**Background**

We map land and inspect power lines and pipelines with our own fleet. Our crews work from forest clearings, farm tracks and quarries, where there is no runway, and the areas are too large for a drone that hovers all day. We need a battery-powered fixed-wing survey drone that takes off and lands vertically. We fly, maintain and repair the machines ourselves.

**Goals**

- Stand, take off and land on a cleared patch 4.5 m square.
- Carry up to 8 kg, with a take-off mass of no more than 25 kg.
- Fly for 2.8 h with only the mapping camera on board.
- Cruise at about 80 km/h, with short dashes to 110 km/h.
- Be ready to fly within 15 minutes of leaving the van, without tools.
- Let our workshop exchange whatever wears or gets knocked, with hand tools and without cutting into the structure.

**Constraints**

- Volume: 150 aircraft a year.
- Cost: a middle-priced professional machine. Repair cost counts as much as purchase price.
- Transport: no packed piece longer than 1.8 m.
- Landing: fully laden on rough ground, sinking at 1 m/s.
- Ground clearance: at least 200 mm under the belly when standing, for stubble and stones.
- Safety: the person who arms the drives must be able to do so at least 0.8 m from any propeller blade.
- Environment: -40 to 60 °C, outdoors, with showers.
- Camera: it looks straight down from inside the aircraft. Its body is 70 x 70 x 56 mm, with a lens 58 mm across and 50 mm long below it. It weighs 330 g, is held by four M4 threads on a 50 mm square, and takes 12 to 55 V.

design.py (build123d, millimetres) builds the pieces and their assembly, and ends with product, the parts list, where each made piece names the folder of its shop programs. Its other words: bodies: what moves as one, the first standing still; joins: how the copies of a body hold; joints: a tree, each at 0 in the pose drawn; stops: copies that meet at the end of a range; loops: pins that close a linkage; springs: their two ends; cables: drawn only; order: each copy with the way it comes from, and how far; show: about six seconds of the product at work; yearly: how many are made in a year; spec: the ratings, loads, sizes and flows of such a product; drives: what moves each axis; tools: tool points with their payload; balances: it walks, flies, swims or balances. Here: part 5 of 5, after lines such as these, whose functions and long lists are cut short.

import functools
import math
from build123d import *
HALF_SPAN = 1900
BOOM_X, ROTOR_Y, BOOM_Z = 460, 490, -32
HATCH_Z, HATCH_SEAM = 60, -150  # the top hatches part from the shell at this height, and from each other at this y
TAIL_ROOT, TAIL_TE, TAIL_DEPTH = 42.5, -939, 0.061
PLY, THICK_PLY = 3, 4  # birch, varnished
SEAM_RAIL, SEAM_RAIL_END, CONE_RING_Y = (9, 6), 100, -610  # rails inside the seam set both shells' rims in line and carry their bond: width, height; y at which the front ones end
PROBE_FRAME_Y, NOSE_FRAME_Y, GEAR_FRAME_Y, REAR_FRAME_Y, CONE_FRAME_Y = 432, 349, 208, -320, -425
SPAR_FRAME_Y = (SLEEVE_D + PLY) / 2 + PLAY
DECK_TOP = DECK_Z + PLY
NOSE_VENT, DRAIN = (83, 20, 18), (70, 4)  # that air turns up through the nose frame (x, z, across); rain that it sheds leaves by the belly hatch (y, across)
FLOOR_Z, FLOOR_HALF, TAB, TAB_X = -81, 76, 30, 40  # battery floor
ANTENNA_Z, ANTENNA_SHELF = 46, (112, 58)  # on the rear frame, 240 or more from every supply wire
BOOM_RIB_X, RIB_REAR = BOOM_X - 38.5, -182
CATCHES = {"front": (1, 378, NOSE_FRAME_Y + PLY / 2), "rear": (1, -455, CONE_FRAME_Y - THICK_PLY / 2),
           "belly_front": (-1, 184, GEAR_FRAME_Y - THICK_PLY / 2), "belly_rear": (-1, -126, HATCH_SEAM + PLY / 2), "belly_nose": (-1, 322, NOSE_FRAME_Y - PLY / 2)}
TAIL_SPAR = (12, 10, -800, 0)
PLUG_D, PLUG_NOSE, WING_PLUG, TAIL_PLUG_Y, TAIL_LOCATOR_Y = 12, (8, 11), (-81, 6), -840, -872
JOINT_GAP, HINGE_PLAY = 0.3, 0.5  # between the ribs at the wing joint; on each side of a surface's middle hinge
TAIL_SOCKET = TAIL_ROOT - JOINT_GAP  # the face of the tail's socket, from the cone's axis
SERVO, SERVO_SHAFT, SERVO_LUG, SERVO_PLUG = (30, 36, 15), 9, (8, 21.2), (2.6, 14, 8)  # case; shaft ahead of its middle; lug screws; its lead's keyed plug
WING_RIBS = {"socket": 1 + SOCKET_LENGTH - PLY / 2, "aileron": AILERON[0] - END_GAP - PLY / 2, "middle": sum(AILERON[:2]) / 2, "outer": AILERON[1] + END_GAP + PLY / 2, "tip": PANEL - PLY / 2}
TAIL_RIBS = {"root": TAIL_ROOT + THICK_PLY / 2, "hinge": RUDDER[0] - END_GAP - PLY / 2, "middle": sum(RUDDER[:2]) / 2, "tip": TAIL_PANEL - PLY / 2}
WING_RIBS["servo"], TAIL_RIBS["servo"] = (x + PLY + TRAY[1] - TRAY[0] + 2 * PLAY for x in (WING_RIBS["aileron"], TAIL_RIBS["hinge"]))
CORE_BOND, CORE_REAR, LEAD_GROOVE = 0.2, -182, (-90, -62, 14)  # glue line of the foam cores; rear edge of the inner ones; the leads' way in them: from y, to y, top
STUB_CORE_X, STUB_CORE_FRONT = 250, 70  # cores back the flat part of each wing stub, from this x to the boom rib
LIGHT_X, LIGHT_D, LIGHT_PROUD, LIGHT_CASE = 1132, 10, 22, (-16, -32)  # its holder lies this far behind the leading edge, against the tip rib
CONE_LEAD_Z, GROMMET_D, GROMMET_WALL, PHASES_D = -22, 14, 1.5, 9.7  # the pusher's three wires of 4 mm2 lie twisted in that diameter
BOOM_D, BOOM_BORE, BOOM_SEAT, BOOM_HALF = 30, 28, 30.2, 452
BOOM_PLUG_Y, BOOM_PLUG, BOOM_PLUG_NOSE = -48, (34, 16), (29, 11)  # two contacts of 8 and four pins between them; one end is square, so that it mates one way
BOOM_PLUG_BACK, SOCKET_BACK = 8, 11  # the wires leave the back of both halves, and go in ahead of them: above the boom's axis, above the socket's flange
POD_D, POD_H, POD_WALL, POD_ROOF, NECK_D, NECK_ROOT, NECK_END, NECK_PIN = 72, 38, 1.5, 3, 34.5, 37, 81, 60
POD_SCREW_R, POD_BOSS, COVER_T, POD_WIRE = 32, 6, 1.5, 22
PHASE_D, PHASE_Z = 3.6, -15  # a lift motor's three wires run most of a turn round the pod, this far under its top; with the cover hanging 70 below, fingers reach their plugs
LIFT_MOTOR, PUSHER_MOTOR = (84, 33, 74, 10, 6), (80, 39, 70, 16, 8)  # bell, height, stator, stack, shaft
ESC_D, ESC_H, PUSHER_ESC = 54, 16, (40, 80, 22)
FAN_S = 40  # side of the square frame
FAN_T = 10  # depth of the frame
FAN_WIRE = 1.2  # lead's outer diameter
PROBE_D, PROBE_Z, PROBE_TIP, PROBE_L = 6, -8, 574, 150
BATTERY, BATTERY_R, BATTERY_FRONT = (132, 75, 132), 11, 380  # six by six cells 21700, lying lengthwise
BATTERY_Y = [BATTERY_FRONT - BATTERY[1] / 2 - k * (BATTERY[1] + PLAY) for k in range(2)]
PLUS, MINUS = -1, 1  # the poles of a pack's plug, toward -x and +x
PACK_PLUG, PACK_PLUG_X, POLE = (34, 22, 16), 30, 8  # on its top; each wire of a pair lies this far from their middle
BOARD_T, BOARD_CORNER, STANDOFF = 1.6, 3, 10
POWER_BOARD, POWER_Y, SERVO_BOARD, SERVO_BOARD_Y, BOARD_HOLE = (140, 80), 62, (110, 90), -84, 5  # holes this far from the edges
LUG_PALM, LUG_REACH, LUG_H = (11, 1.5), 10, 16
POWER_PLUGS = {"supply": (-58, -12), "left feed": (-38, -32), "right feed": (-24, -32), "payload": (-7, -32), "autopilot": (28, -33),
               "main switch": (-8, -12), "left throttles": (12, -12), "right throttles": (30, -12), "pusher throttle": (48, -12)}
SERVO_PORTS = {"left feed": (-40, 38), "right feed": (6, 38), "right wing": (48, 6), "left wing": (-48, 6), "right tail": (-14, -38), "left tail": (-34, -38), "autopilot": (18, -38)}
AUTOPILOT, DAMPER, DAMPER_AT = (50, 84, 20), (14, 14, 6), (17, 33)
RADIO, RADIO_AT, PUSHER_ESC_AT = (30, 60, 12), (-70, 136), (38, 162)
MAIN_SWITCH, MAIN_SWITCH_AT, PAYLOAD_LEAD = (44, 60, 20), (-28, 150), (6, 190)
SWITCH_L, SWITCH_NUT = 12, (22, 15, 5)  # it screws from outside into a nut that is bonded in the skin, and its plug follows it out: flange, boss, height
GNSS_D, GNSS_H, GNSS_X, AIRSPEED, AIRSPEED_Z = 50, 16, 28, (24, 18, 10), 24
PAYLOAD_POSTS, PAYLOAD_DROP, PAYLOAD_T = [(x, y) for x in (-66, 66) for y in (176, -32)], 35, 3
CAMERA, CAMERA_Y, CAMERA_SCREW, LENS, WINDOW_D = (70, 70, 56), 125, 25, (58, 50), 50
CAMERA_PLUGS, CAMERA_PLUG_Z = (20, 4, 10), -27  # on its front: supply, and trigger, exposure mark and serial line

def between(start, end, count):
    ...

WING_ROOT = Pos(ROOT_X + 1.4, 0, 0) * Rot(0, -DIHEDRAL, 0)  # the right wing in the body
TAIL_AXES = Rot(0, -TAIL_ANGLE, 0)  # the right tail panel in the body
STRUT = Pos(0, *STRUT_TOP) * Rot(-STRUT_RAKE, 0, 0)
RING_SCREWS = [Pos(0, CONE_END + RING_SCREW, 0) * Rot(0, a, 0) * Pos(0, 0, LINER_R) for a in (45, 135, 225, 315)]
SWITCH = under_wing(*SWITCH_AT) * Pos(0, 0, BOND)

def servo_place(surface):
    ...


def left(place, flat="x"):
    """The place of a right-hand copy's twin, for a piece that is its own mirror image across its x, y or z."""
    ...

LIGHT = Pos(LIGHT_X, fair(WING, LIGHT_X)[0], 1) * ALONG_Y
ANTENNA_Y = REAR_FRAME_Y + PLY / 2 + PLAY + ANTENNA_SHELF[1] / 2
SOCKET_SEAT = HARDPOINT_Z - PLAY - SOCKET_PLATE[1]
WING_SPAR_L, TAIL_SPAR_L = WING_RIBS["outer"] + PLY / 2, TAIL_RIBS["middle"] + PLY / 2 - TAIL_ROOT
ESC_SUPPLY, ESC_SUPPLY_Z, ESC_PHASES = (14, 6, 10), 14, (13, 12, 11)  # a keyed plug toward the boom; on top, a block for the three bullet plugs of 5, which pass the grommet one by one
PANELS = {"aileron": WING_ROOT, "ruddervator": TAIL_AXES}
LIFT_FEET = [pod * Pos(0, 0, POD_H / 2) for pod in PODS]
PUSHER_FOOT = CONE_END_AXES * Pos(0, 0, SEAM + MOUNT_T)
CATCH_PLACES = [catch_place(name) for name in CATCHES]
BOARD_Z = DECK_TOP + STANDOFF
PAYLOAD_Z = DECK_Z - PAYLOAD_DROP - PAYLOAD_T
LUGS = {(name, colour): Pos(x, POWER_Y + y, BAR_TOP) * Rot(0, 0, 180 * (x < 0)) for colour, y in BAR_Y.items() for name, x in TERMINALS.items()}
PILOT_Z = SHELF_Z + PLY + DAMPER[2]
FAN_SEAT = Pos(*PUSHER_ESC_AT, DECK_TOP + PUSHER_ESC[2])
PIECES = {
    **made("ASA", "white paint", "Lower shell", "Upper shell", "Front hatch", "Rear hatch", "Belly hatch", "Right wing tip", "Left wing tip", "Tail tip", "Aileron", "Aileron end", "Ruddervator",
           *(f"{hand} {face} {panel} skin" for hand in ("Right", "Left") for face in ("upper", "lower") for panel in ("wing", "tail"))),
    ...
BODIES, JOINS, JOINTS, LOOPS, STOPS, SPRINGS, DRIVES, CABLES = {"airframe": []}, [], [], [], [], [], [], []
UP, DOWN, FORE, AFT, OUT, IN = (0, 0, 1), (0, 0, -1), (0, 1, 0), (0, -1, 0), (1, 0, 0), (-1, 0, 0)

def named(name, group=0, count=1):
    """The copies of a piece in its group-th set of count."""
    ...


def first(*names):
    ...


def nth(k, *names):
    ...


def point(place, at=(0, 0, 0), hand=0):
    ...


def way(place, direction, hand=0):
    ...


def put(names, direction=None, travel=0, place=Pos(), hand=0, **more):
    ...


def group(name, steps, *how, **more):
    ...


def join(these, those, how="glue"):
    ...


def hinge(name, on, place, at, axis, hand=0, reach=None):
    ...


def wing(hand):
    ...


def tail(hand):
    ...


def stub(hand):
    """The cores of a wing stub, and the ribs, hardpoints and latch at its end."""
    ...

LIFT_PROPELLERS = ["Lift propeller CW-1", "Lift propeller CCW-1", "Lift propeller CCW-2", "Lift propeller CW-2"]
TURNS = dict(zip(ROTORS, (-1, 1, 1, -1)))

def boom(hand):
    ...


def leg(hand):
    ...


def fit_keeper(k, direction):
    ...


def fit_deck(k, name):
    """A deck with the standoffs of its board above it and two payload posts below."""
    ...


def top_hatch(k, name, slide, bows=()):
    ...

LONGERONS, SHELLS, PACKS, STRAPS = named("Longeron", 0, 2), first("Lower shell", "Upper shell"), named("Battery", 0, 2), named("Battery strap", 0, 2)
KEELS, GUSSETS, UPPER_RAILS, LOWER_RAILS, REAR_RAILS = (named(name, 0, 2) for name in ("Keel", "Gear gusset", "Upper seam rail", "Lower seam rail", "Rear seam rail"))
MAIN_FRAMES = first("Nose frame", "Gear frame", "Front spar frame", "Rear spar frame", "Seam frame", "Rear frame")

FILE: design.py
# Skins are bonded with a tough polyurethane, and the square edges of frames, ribs and rails get a fillet of it. The forming tools hold the skins while it cures
join(MAIN_FRAMES + first("Front deck", "Middle deck"), LONGERONS)
join(MAIN_FRAMES + REAR_RAILS + first("Probe frame", "Cone frame", "Cone ring", "Tail block", "Firewall ring"), SHELLS)
join(SHELLS[:1], SHELLS[1:])
for lower, upper in zip(LOWER_RAILS, UPPER_RAILS):
    join([lower], [upper, *first("Lower shell", "Nose frame", "Gear frame")])
    join([upper], first("Upper shell", "Nose frame", "Gear frame"))
join(REAR_RAILS, first("Cone frame", "Cone ring", "Socket arch", "Firewall ring"))
join(first("Coaming"), first("Upper shell", "Hatch seal"))
join(first("Seam seal"), first("Seam frame"))
join(first("Spar sleeve", "Autopilot shelf"), first("Front spar frame", "Rear spar frame"))
join(first("Antenna shelf"), first("Rear frame"))
join(first("Battery floor"), first("Nose frame", "Gear frame", "Battery stop"))
join(first("Gear frame"), first("Gear beam") + GUSSETS)
join(first("Front spar frame"), GUSSETS)
join(first("Socket arch"), first("Upper shell", "Tail block"))
join(nth(4, "Motor grommet"), first("Motor mount"))
join(first("Strut socket"), first("Cone frame"))
join(KEELS, first("Rear frame", "Cone frame", "Strut socket"))
join(first("Strut plug"), first("Tail strut", "Skid"))
join(first("Strut insert"), first("Tail strut"))
join(first("Tail foot"), first("Skid"))
join(first("Pitot probe") + named("Trim nut", 0, 2), first("Probe frame"))
# These units stick on adhesive tape, and peel off for a change
join(first("Airspeed sensor"), first("Probe frame"))
join(named("Autopilot damper", 0, 4), first("Autopilot", "Autopilot shelf"))
join(first("Radio", "Pusher speed controller", "Main switch"), first("Front deck"))
join(named("Satellite receiver", 0, 2), first("Antenna shelf"))

BELLY_CATCHES = [k for k, (side, *_) in enumerate(CATCHES.values()) if side < 0]
join(first("Belly hatch"), first("Camera window") + [f"Catch plate-{k + 1}" for k in BELLY_CATCHES])
for strap, pack in zip(STRAPS, PACKS):
    join([strap], [pack, *first("Battery floor")], "tie")  # they close by hook and loop

DRIVE_PINS = named("Drive pin", 0, 2)
PUSHER_PARTS = first("Pusher propeller", "Pusher washer", "Pusher nut", "Spinner", "Spinner screw, nylon patch")
BODIES["pusher"] = first("Pusher motor bell", "Spinner backplate") + DRIVE_PINS + PUSHER_PARTS
join(DRIVE_PINS, first("Spinner backplate"))
hinge("pusher", "airframe", PUSHER_FOOT, (0, 0, PUSHER_MOTOR[1] / 2), DOWN)
DRIVES.append({"joint": "pusher", "by": first("Pusher motor stator", "Pusher motor bell"), "rated": 1.2, "peak": 3, "speed": 6500 * 6})
BODIES["fan"] = first("Fan rotor")
hinge("fan", "airframe", FAN_SEAT, (0, 0, FAN_T / 2), UP)

GEAR_BEAM = [put(first("Gear beam")), put(named("Leg socket", 0, 2), FORE, 10), put(named("Socket screw, thread lock", 0, 8), AFT, 15)]
GEAR_FRAME = [put(first("Gear frame")), *group("gear beam", GEAR_BEAM, FORE, 10), *fit_keeper(2, AFT)]
NOSE_FRAME = [put(first("Nose frame")), *fit_keeper(0, FORE), *fit_keeper(4, AFT)]
PROBE_FRAME = [put(first("Probe frame")), put(first("Airspeed sensor"), AFT, 10), put(named("Trim nut", 0, 2), FORE, 20)]
TAIL_SEATS = [put(first("Socket arch")), put(first("Tail block"), FORE, 15)]
SKELETON = [
    put(first("Rear spar frame")), put(first("Spar sleeve"), FORE, 20), put(first("Front spar frame"), FORE, 20), put(LONGERONS, FORE, 700), put(GUSSETS, FORE, 20),
    put(first("Seam frame"), AFT, 190), *fit_keeper(3, FORE), put(first("Rear frame"), AFT, 20), *group("gear frame", GEAR_FRAME, FORE, 190),
    put(first("Battery floor"), FORE, 20), *group("nose frame", NOSE_FRAME, FORE, 80), put(first("Battery stop"), UP, 10),
    *fit_deck(0, "Front deck-1"), *fit_deck(1, "Middle deck-1"), *stub(0), *stub(1), put(KEELS, AFT, 10), put(first("Cone frame"), AFT, 60),
    *group("strut socket", [put(first("Strut socket")), put(first("Strut screw, nylon patch"), UP, 20, STRUT)], AFT, 60), *fit_keeper(1, AFT),
    *(put([rails[hand]], OUT, 30, hand=hand) for rails, hand in ((LOWER_RAILS, 0), (UPPER_RAILS, 0), (LOWER_RAILS, 1), (UPPER_RAILS, 1), (REAR_RAILS, 0))), put(first("Cone ring"), IN, 30),
    *group("tail seats", TAIL_SEATS, IN, 30), put(REAR_RAILS[1:], IN, 30),
]
POWER = [put(first("Power board")), put(named("Bus bar", 0, 2), UP, 10), put(named("Bar screw, thread lock", 0, 4), DOWN, 10)]
TAIL_LEG = [put(first("Tail strut")), put(first("Strut insert"), UP, 30, STRUT), put(first("Strut plug"), DOWN, 50, STRUT), put(first("Skid"), DOWN, 55, STRUT), put(first("Tail foot"), DOWN, 20, STRUT)]
PUSHER_DRIVE = [put(first("Motor mount")), put(nth(4, "Motor grommet"), AFT, 10), put(first("Pusher motor base", "Pusher motor stator", "Pusher motor bell") + named("Pusher motor bearing", 0, 2), AFT, 20),
                put(named("Pusher motor screw, thread lock", 0, 4), FORE, 30)]
PAYLOAD = [put(first("Payload plate")), put(first("Mapping camera"), DOWN, 10), put(named("Camera screw, thread lock", 0, 4), UP, 12)]
BELLY = [put(first("Belly hatch")), put(first("Camera window"), UP, 90), *(put(nth(k, "Catch plate"), UP, 12, CATCH_PLACES[k]) for k in BELLY_CATCHES)]
ORDER = [
    put(first("Lower shell")), *group("skeleton", SKELETON, UP, 220), *group("probe frame", PROBE_FRAME, UP, 70),
    put(first("Firewall ring"), AFT, 30),
    *group("upper shell", [put(first("Upper shell")), put(first("Coaming"), DOWN, 70)], UP, 150), put(first("Hatch seal"), UP, 80), put(first("Seam seal"), UP, 70),
    put(named("Trim weight", 0, 2), path=[[0, -110, 0], [0, 0, 160]]), put(named("Trim screw, nylon patch", 0, 2), path=[[0, -110, 0], [0, 0, 160]]),
    put(first("Pitot probe"), FORE, 70), *leg(0), *leg(1), *group("tail leg", TAIL_LEG, DOWN, 90, STRUT),
    *group("power board", POWER, UP, 160), put(first("Servo board"), UP, 160), put(named("Board screw, thread lock", 1, 8), UP, 12), put(first("Main switch", "Radio", "Pusher speed controller"), UP, 160),
    put(first("Fan frame", "Fan rotor", "Fan leads"), UP, 150), put(named("Fan screw, nylon patch", 0, 4), UP, 20),
    put(named("Pack lug", 0, 2) + named("Drive lug", 0, 6), UP, 20), put(named("Terminal screw, thread lock", 0, 8), UP, 20),
    put(first("Autopilot shelf"), UP, 10), put(named("Autopilot damper", 0, 4), UP, 10), put(first("Autopilot"), UP, 10),
    put(first("Antenna shelf"), path=[[0, 20, 0], [0, 0, 60]]), put(named("Satellite receiver", 0, 2), UP, 60),
    *group("pusher drive", PUSHER_DRIVE, AFT, 25), *(put(nth(k, "Firewall screw, thread lock"), UP, 12, place) for k, place in enumerate(RING_SCREWS)),
    *boom(0), *boom(1), *wing(0), *wing(1), *tail(0), *tail(1),
    *group("payload", PAYLOAD, DOWN, 150), put(named("Payload screw", 0, 4), DOWN, 20), put(PACKS[:1], path=[[0, -BATTERY[1], 0], [0, 0, 190]]), put(PACKS[1:], UP, 190), put(STRAPS, in_place="threaded"),
    *group("belly hatch", BELLY, DOWN, 90), *(put(nth(k, "Hatch screw"), UP, 18, CATCH_PLACES[k]) for k in BELLY_CATCHES), *top_hatch(1, "Rear", -4), *top_hatch(0, "Front", 4, first("Rear bow", "Middle bow", "Front bow")),
    put(LIFT_PROPELLERS, UP, 20), put(named("Propeller washer", 0, 4), UP, 10), put(named("Propeller screw, thread lock", 0, 8), UP, 20),
    *group("backplate", [put(first("Spinner backplate")), put(DRIVE_PINS, AFT, 20)], AFT, 45), *(put([name], AFT, 45) for name in PUSHER_PARTS),
]


# ---------------------------------------------------------------- cables
def lead(d, colour, *points, hand=0, place=Pos()):
    """Points are (place, direction), in the body or in the frame given."""
    CABLES.append({"d": d, "finish": f"{colour} rubber", "through": [["airframe", point(place, at, hand), way(place, direction, hand)] for at, direction in points]})


def power(port):
    x, y = POWER_PLUGS[port]
    return x, POWER_Y + y, BOARD_Z + BOARD_T


def servo_port(port):
    x, y = SERVO_PORTS[port]
    return x, SERVO_BOARD_Y + y, BOARD_Z + BOARD_T


def in_body(place, at):
    return tuple((place * Pos(at)).position)


def lug(name, colour):
    return in_body(LUGS[name, colour], (LUG_REACH, 0, LUG_H))


def pack_pole(k, pole):
    return PACK_PLUG_X + pole * POLE, BATTERY_Y[k] - BATTERY[1] / 2, FLOOR_Z + PLY + BATTERY[2] + PACK_PLUG[2] / 2


def in_boom(d, colour, start, z, angle, end, hand):
    """From the back of the boom's plug to a controller, in four open coils that pay out 70 and let the pod's cover come down."""
    (x, y), ahead, r, first_y, last_y = start, (0, end, 0), 9, 115, 395
    rise = (last_y - first_y) / (8 * math.pi)
    turns = [(math.radians(angle + 90 * k), end * at) for k, at in enumerate(between(first_y, last_y, 16))]
    coils = [((r * math.cos(a), at, r * math.sin(a)), (-r * math.sin(a), end * rise, r * math.cos(a))) for a, at in turns]
    lead(d, colour, ((x, BOOM_PLUG_Y + end * y, BOOM_PLUG_BACK), DOWN), ((x, BOOM_PLUG_Y + end * (y + BOOM_PLUG_BACK - z), z), ahead), ((x, end * (first_y - 38), z), ahead), *coils,
         ((x, end * (BOOM_HALF - 10), z), ahead), ((x, end * (ROTOR_Y - ESC_D / 2 - ESC_SUPPLY[1] + 1), z), ahead), hand=hand, place=Pos(BOOM_X, 0, BOOM_Z))


def in_pod(r, foot):
    """One of a lift motor's wires: down through the grommet, and round the pod at this radius to its plug."""
    bend = -PHASE_Z - POD_ROOF - 1
    round_pod = [((r * math.cos(a), r * math.sin(a), PHASE_Z), (-math.sin(a), math.cos(a), 0)) for a in between(bend / POD_WIRE - math.pi / 2, 0.6 * math.pi, 4)]
    lead(PHASE_D, "black", ((0, -r, (LIFT_MOTOR[1] - LIFT_MOTOR[3]) / 2 - 3), DOWN), ((0, -r, PHASE_Z + bend), DOWN), *round_pod, ((-r, ESC_PHASES[1] / 2, PHASE_Z), AFT), place=foot)


def from_plug(aside, z):
    """Behind a wing's plug, in waves that pay out 30 when it is drawn from its rib."""
    return [((14, WING_PLUG[0] + aside, z), OUT), *(((x, sum(LEAD_GROOVE[:2]) / 2 + aside + 7 * (-1) ** k, z), OUT) for k, x in enumerate(between(44, 268, 7)))]


def service_loop(surface, hand, *entry):
    """A servo's lead, from its way through the ribs round behind the servo to its plug; the loop lets the tray come out."""
    at = lambda *p: in_body(servo_place(surface), p)
    side = -(SERVO[0] + SERVO_PLUG[0]) / 2 - 0.4
    lead(3, "black", *entry, (at(-21.5, -18, 3.5), AFT), (at(-21.5, -31, 2), AFT), (at(-10, -43, 1.5), OUT), (at(4, -43, 1.5), OUT), (at(13, -34, 3), FORE), (at(4, -25.5, 5), IN), (at(side + 9, -25.5, 5), IN),
         (at(side, -16.5, 2), FORE), (at(side, -SERVO_PLUG[1] / 2, 2), FORE), hand=hand, place=PANELS[surface])


PILOT_FRONT, PILOT_MID = AUTOPILOT[1] / 2, PILOT_Z + AUTOPILOT[2] / 2
(SWITCH_X, SWITCH_Y), SWITCH_TOP, (ESC_X, ESC_Y) = MAIN_SWITCH_AT, DECK_TOP + MAIN_SWITCH[2], PUSHER_ESC_AT
ESC_REAR = ESC_Y - PUSHER_ESC[1] / 2


def to_socket(y, z):
    """Along a flute of the stub's core, through the boom rib, and down on to the back of the boom's socket."""
    top = SOCKET_SEAT + SOCKET_BACK
    return [((STUB_CORE_X - 10, y, z), OUT), ((BOOM_RIB_X - 5, y, z), OUT), ((BOOM_X - 16, y, top + 8.5), OUT), ((BOOM_X, y, top), (0.5, 0, -0.87))]


for hand, title in enumerate(("right", "left")):
    for pole, colour in ((PLUS, "red"), (MINUS, "black")):
        (x, y, z), beside = lug("right boom", colour), BOOM_PLUG_Y + 3 - 2.9 * pole
        lead(5.5, colour, ((x, y, z), UP), ((x + 30, y - 10, z + 24), (1, -0.6, 0)), ((112 - 3 * pole, SPAR_FRAME_Y + 12, 30), AFT), ((112 - 3 * pole, -SPAR_FRAME_Y - 4, 30), AFT), ((150, beside, 20), (1, 0, -0.2)),
             *to_socket(beside, 2.5), hand=hand)
        for end in (1, -1):
            in_boom(4.5, colour, (2.4 * pole, 9), -6.5, -90 + 60 * pole, end, hand)
    (x, y, z), beside = power(f"{title} throttles"), BOOM_PLUG_Y + 3
    x *= 1 - 2 * hand
    lead(3, "white", ((x, y, z), UP), ((x + 24, y - 6, z + 52), OUT), ((112, SPAR_FRAME_Y + 12, 37), AFT), ((112, -SPAR_FRAME_Y - 4, 37), AFT), ((150, beside, 26), (1, 0, -0.2)),
         *to_socket(beside, 7)[:2], ((BOOM_X - 14, beside, 18.5), OUT), ((BOOM_X + 5, beside, SOCKET_SEAT + SOCKET_BACK), DOWN), hand=hand)
    for end in (1, -1):
        in_boom(2.5, "white", (0, 14), -2.5, 90, end, hand)
    x, y, z = servo_port("right wing")
    lead(4, "black", ((x, y, z), UP), ((x + 24, y, z + 24), OUT), ((150, WING_PLUG[0] - 46, 14), OUT), ((STUB_CORE_X - 10, WING_PLUG[0] - 2, WING_PLUG[1]), OUT),
         (in_body(WING_ROOT, (-JOINT_GAP - 18, WING_PLUG[0] - 2, WING_PLUG[1])), OUT), hand=hand)
    service_loop("aileron", hand, *from_plug(-3, 6), ((WING_RIBS["socket"], -79, 6), OUT), ((WING_RIBS["aileron"] - 22, -70, 6), OUT), ((WING_RIBS["aileron"], -80, 6), (1, -1.2, 0)))
    for pole, colour in ((PLUS, "red"), (MINUS, "black")):
        z = 7.5 + 0.6 * pole
        lead(1.2, colour, *from_plug(2, z), *(((x, -64.5, z), OUT) for x in (WING_RIBS["socket"], WING_RIBS["aileron"], WING_RIBS["servo"], WING_SPAR_L)),
             *((in_body(Pos(0, 0, 0.6 * pole) * LIGHT, (0, 0, LIGHT_CASE[1] - back)), FORE) for back in (12, 0)), hand=hand, place=WING_ROOT)
    service_loop("ruddervator", hand, ((TAIL_ROOT + 14, TAIL_PLUG_Y + 2, 0), OUT), ((TAIL_RIBS["hinge"], TAIL_PLUG_Y, 0.5), (1, -0.6, 0)))
    x, y, z = servo_port(f"{title} tail")
    beside, inward = -38 - 6 * hand, 2.2 - 4.4 * hand
    lead(3, "black", ((x, y, z), UP), ((beside + 4, HATCH_SEAM, 24), AFT), ((beside, REAR_FRAME_Y, 16), AFT), ((beside, CONE_FRAME_Y, 4), AFT), ((beside + 8, -500, 4), (0.15, -1, 0)), ((inward - 8, CONE_RING_Y, 14), AFT),
         ((inward, TAIL_SPAR[2] + 40, 22), AFT), ((inward, TAIL_SPAR[2] - 10, 22), AFT), (in_body(left(TAIL_AXES) if hand else TAIL_AXES, ((TAIL_SOCKET - 18) * (1 - 2 * hand), TAIL_PLUG_Y, 0)), way(TAIL_AXES, OUT, hand)))
    lead(3, "black", ((GNSS_X, ANTENNA_Y + GNSS_D / 2, ANTENNA_Z + 10), FORE), ((12, HATCH_SEAM, 58), FORE), ((12, -PILOT_FRONT, PILOT_MID), FORE), hand=hand)
    (x, y, z), end = power(f"{title} feed"), servo_port(f"{title} feed")
    lead(4, "red", ((x, y, z), UP), ((x, y - 6, z + 34), (0, -0.6, 1)), ((x, 0, z + 46), AFT), ((end[0], end[1], z + 24), DOWN), (end, DOWN))
for foot in (*LIFT_FEET, *(left(foot) for foot in LIFT_FEET)):
    for k in (-1, 0, 1):
        in_pod(POD_WIRE + k * PHASE_D, foot)

# The packs in series, in 16 mm2: the front one's plus goes through the main switch, its minus loops over to the rear one's plus, and that one's minus goes straight to its bar
lead(8.5, "red", (pack_pole(0, PLUS), AFT), ((SWITCH_X + 10, 250, 76), (-0.4, -1, 0)), ((SWITCH_X, 205, 62), (0, -1, -0.7)), ((SWITCH_X, SWITCH_Y + 20, SWITCH_TOP), DOWN))
x, y, z = pack_pole(1, PLUS)
lead(8.5, "black", (pack_pole(0, MINUS), AFT), ((PACK_PLUG_X + POLE, y + 32, z + 24), (-0.1, -1, 1)), ((x, y - 16, z + 52), AFT), ((x, y - 42, z + 26), DOWN), ((x, y - 16, z), FORE), ((x, y, z), FORE))
x, y, z = lug("packs", "black")
lead(8.5, "black", (pack_pole(1, MINUS), AFT), ((PACK_PLUG_X + POLE - 2, 186, 62), (-0.2, -1, 0)), ((8, 140, 62), (-0.7, -1, 0)), ((x + 4, y + 32, z + 46), AFT), ((x, y, z + 12), DOWN), ((x, y, z), DOWN))
x, y, z = lug("packs", "red")
lead(8.5, "red", ((SWITCH_X, y + 52, SWITCH_TOP), UP), ((SWITCH_X, y + 52, z), UP), (((x + SWITCH_X) / 2, y + 26, z + 26), AFT), ((x, y, z), DOWN))
for aside, colour in ((-13, "red"), (-7, "black")):
    x, y, z = lug("pusher", colour)
    lead(4.5, colour, ((x, y, z), UP), ((x + 13 + aside, (y + 100) / 2 + 2, z + (102 - y) / 2 + 8), FORE), ((ESC_X + aside, 107, 8), (0, 0.3, -1)), ((ESC_X + aside, ESC_REAR, -8), FORE))
lead(PHASES_D, "black", ((ESC_X + 9, ESC_REAR, -4), AFT), ((ESC_X + 2, 98, 32), (0, -0.6, 1)), ((ESC_X + 2, 50, 62), AFT), ((ESC_X + 6, -SPAR_FRAME_Y, 56), AFT), ((62, HATCH_SEAM, 6), (0.1, -1, -0.4)), ((48, REAR_FRAME_Y, -50), AFT),
     ((42, CONE_FRAME_Y, -6), (0, -1, 0.2)), ((30, -520, -8), (-0.15, -1, -0.08)), ((12, CONE_RING_Y, -16), (-0.15, -1, -0.05)), ((0, TAIL_SPAR[2] + 60, CONE_LEAD_Z), AFT),
     (in_body(PUSHER_FOOT, (0, CONE_LEAD_Z, (PUSHER_MOTOR[1] - PUSHER_MOTOR[3]) / 2 - 3)), AFT))
for port, d, start, lift in (("supply", 4, (SWITCH_X - 17, SWITCH_Y - 24, SWITCH_TOP), 44), ("main switch", 3, (SWITCH_X + 17, SWITCH_Y - 24, SWITCH_TOP), 48), ("pusher throttle", 3, (ESC_X + 16, ESC_REAR + 4, DECK_TOP + PUSHER_ESC[2]), 54)):
    x, y, z = power(port)
    lead(d, "red" if port == "supply" else "white", (start, UP), (((x + start[0]) / 2, (y + start[1]) / 2, z + lift), AFT), ((x, y, z + 16), DOWN), ((x, y, z), DOWN))
x, y, z = power("autopilot")
lead(5, "white", ((x, y, z), UP), ((x, y, z + 30), UP), ((x - 8, PILOT_FRONT + 28, PILOT_MID - 22), UP), ((x - 14, PILOT_FRONT, PILOT_MID), AFT))
x, y, z = servo_port("autopilot")
lead(5, "black", ((x, y, z), UP), ((x - 8, y + 20, 76), (0, 0.5, 1)), ((0, -PILOT_FRONT, PILOT_MID), FORE))
lead(3, "black", ((RADIO_AT[0], RADIO_AT[1] - 20, DECK_TOP + RADIO[2]), UP), ((-40, 96, 96), (0.4, -0.6, 0.6)), ((-16, PILOT_FRONT, PILOT_MID), AFT))
(x, y, z), (hole_x, hole_y) = power("payload"), PAYLOAD_LEAD
supply, data = ([((at, CAMERA_Y + CAMERA[1] / 2 + CAMERA_PLUGS[1], PAYLOAD_Z + CAMERA_PLUG_Z), FORE), ((at, hole_y, -55), UP), ((at, hole_y, 4), UP), ((at, 150, 36), AFT)] for at in (hole_x - 3, hole_x + 3))
lead(4, "black", *supply, ((0, 60, 52), AFT), ((x, y, z + 26), DOWN), ((x, y, z), DOWN))
lead(4, "white", *data, ((8, 96, 66), (0, -0.5, 1)), ((4, PILOT_FRONT, PILOT_MID), AFT))  # the camera's trigger, exposure mark and serial line
lead(2, "black", ((0, -FAN_S / 2 - 12, FAN_WIRE / 2), AFT), ((-8, -42, 5), (-1, 0, 0.5)), ((-16, -36, 9), FORE), ((-16, -28, 0), DOWN), place=FAN_SEAT)
# The arming switch: along the right wing, through its plug, to the main switch; a loop lets it come out of its nut
x, y, z = in_body(SWITCH, (0, 0, -SWITCH_L - 3))
lead(2.5, "red", *from_plug(2, 4.2), *(((at, -64.5, 4.2), OUT) for at in (WING_RIBS["socket"], WING_RIBS["aileron"], WING_RIBS["servo"], WING_SPAR_L)),
     ((x + 16, y + 14, 4), AFT), ((x + 16, y - 22, 4), AFT), ((x + 8, y - 30, 5), IN), ((x, y - 22, z - 2), FORE), ((x, y - 2.5, z), FORE), place=WING_ROOT)
lead(2.5, "red", (in_body(WING_ROOT, (-JOINT_GAP - 18, WING_PLUG[0] + 2, WING_PLUG[1])), IN), ((STUB_CORE_X - 10, WING_PLUG[0] + 2, WING_PLUG[1]), IN), ((150, -90, 26), (-1, 0, 0.2)), ((104, -SPAR_FRAME_Y - 4, 36), FORE),
     ((104, SPAR_FRAME_Y + 12, 36), FORE), ((100, 52, 47), (-0.2, 1, 0.5)), ((80, 96, 56), (-0.4, 1, 0.1)), ((20, 170, 48), (-1, 0.4, 0)), ((SWITCH_X + 17, SWITCH_Y + 22, SWITCH_TOP), DOWN))
SENSOR_Y, (VENT_X, VENT_Z, _) = PROBE_FRAME_Y - PLY / 2 - AIRSPEED[2], NOSE_VENT
lead(3, "black", ((-AIRSPEED[0] / 2, SENSOR_Y + 4, AIRSPEED_Z), IN), ((-66, 388, VENT_Z), (-0.6, -1, 0)), ((-VENT_X, NOSE_FRAME_Y + 2, VENT_Z), AFT), ((-VENT_X, GEAR_FRAME_Y, 30), (0, -1, 0.2)), ((-50, 120, 90), (0.4, -1, 0.5)),
     ((-8, PILOT_FRONT, PILOT_MID), AFT))
lead(5, "white", ((0, PROBE_TIP - PROBE_L, PROBE_Z), AFT), ((0, SENSOR_Y - 16, (PROBE_Z + AIRSPEED_Z) / 2), UP), ((0, SENSOR_Y, AIRSPEED_Z), FORE))  # the probe's twin hose


def flight(rotors=0, pusher=0, roll=0, pitch=0, yaw=0):
    surfaces = {"right aileron servo": roll, "left aileron servo": roll, "right ruddervator servo": pitch + yaw, "left ruddervator servo": yaw - pitch}
    return {**{name: turn * rotors for name, turn in TURNS.items()}, "pusher": pusher, **surfaces}


product = {
    "name": "SMD VTOL fixed-wing survey drone",
    "yearly": 150,
    "pieces": PIECES,
    "bodies": BODIES,
    "joins": JOINS,
    "joints": JOINTS,
    "loops": LOOPS,
    "stops": STOPS,
    "springs": SPRINGS,
    "drives": DRIVES,
    "tools": [{"on": "Payload plate-1", "at": point(Pos(0, (PAYLOAD_POSTS[0][1] + PAYLOAD_POSTS[1][1]) / 2, PAYLOAD_Z)), "payload_kg": 8}],
    "balances": True,
    # Rails:
    #   44.4 V, 100 A in hover and 355 A for 10 s at the peak of all five drives: two packs in series (360 A, each with its fuse) -> 16 mm2 -> main switch (400 A, with the current sensor) -> bus bars of 56 mm2;
    #     -> 6 mm2 (50 A, 150 A at the peak, 31 K in 10 s) -> each boom's socket and plug (150 A) -> 4 mm2 -> two 80 A controllers, limited to 75 A -> three phases to each lift motor;
    #     -> 4 mm2 -> the pusher's controller, limited to 55 A -> three twisted phases along the tail cone, and 5 V to its fan. The five throttles run from the autopilot over the power board and along the white leads.
    #   44.4 V, 5 A, from ahead of the main switch -> power board -> three fuses: the left feed and the right feed of the servo board, and the camera.
    #     The inlet is a Mini-Fit Jr. plug and the outlets are Micro-Fit, the camera's with three poles; each signal plug has a pole count of its own.
    #   7.4 V, 5 A, one from each feed: servo board -> wing and tail socket -> that side's two servos (pulse input, own encoder), and over a resettable fuse its light.
    #   5 V, 3 A: each feed has a 5.5 V regulator, and diodes join them at 5.0 to 5.3 V -> autopilot -> two satellite receivers, radio, airspeed sensor.
    #   The autopilot fires the camera, takes its exposure mark and talks to it, or to another payload, over the white lead beside the camera's supply.
    #   The arming switch, or the remote's stop command through the autopilot, opens the main switch and cuts all five drives; pulling a pack's plug isolates everything.
    #   Supply wires are drawn in pairs, red and black; the pusher's three phases and the cores of each signal lead are drawn as one cable
    "cables": CABLES,
    "order": ORDER,
    "show": [
        {"move": flight(1080), "seconds": 1.5, "steady": True},
        {"move": flight(2160, 1080, pitch=25), "seconds": 1.5, "steady": True},
        {"move": flight(2160, 2160, roll=20, yaw=25), "seconds": 1, "steady": True},
        {"move": flight(2160, 3240, roll=-20, yaw=-25), "seconds": 1, "steady": True},
        {"move": flight(2880, 3600), "seconds": 1, "steady": True},
    ],
    # In formed ASA over foam it comes out heavier than in sandwich: with its wiring, 25 kg leave 5.5 for the payload, and 8 bring it to 27.5, which legs and drives bear
    # Watts is the draw in cruise at 20 kg, and run_hours the longest flight, without payload.
    "spec": {"size": [2 * HALF_SPAN, 1834, 800], "grams": 17000, "volts": 44.4, "watts": 470, "run_hours": 2.8, "celsius": [-40, 60], "use": "aircraft, outdoor"},
}
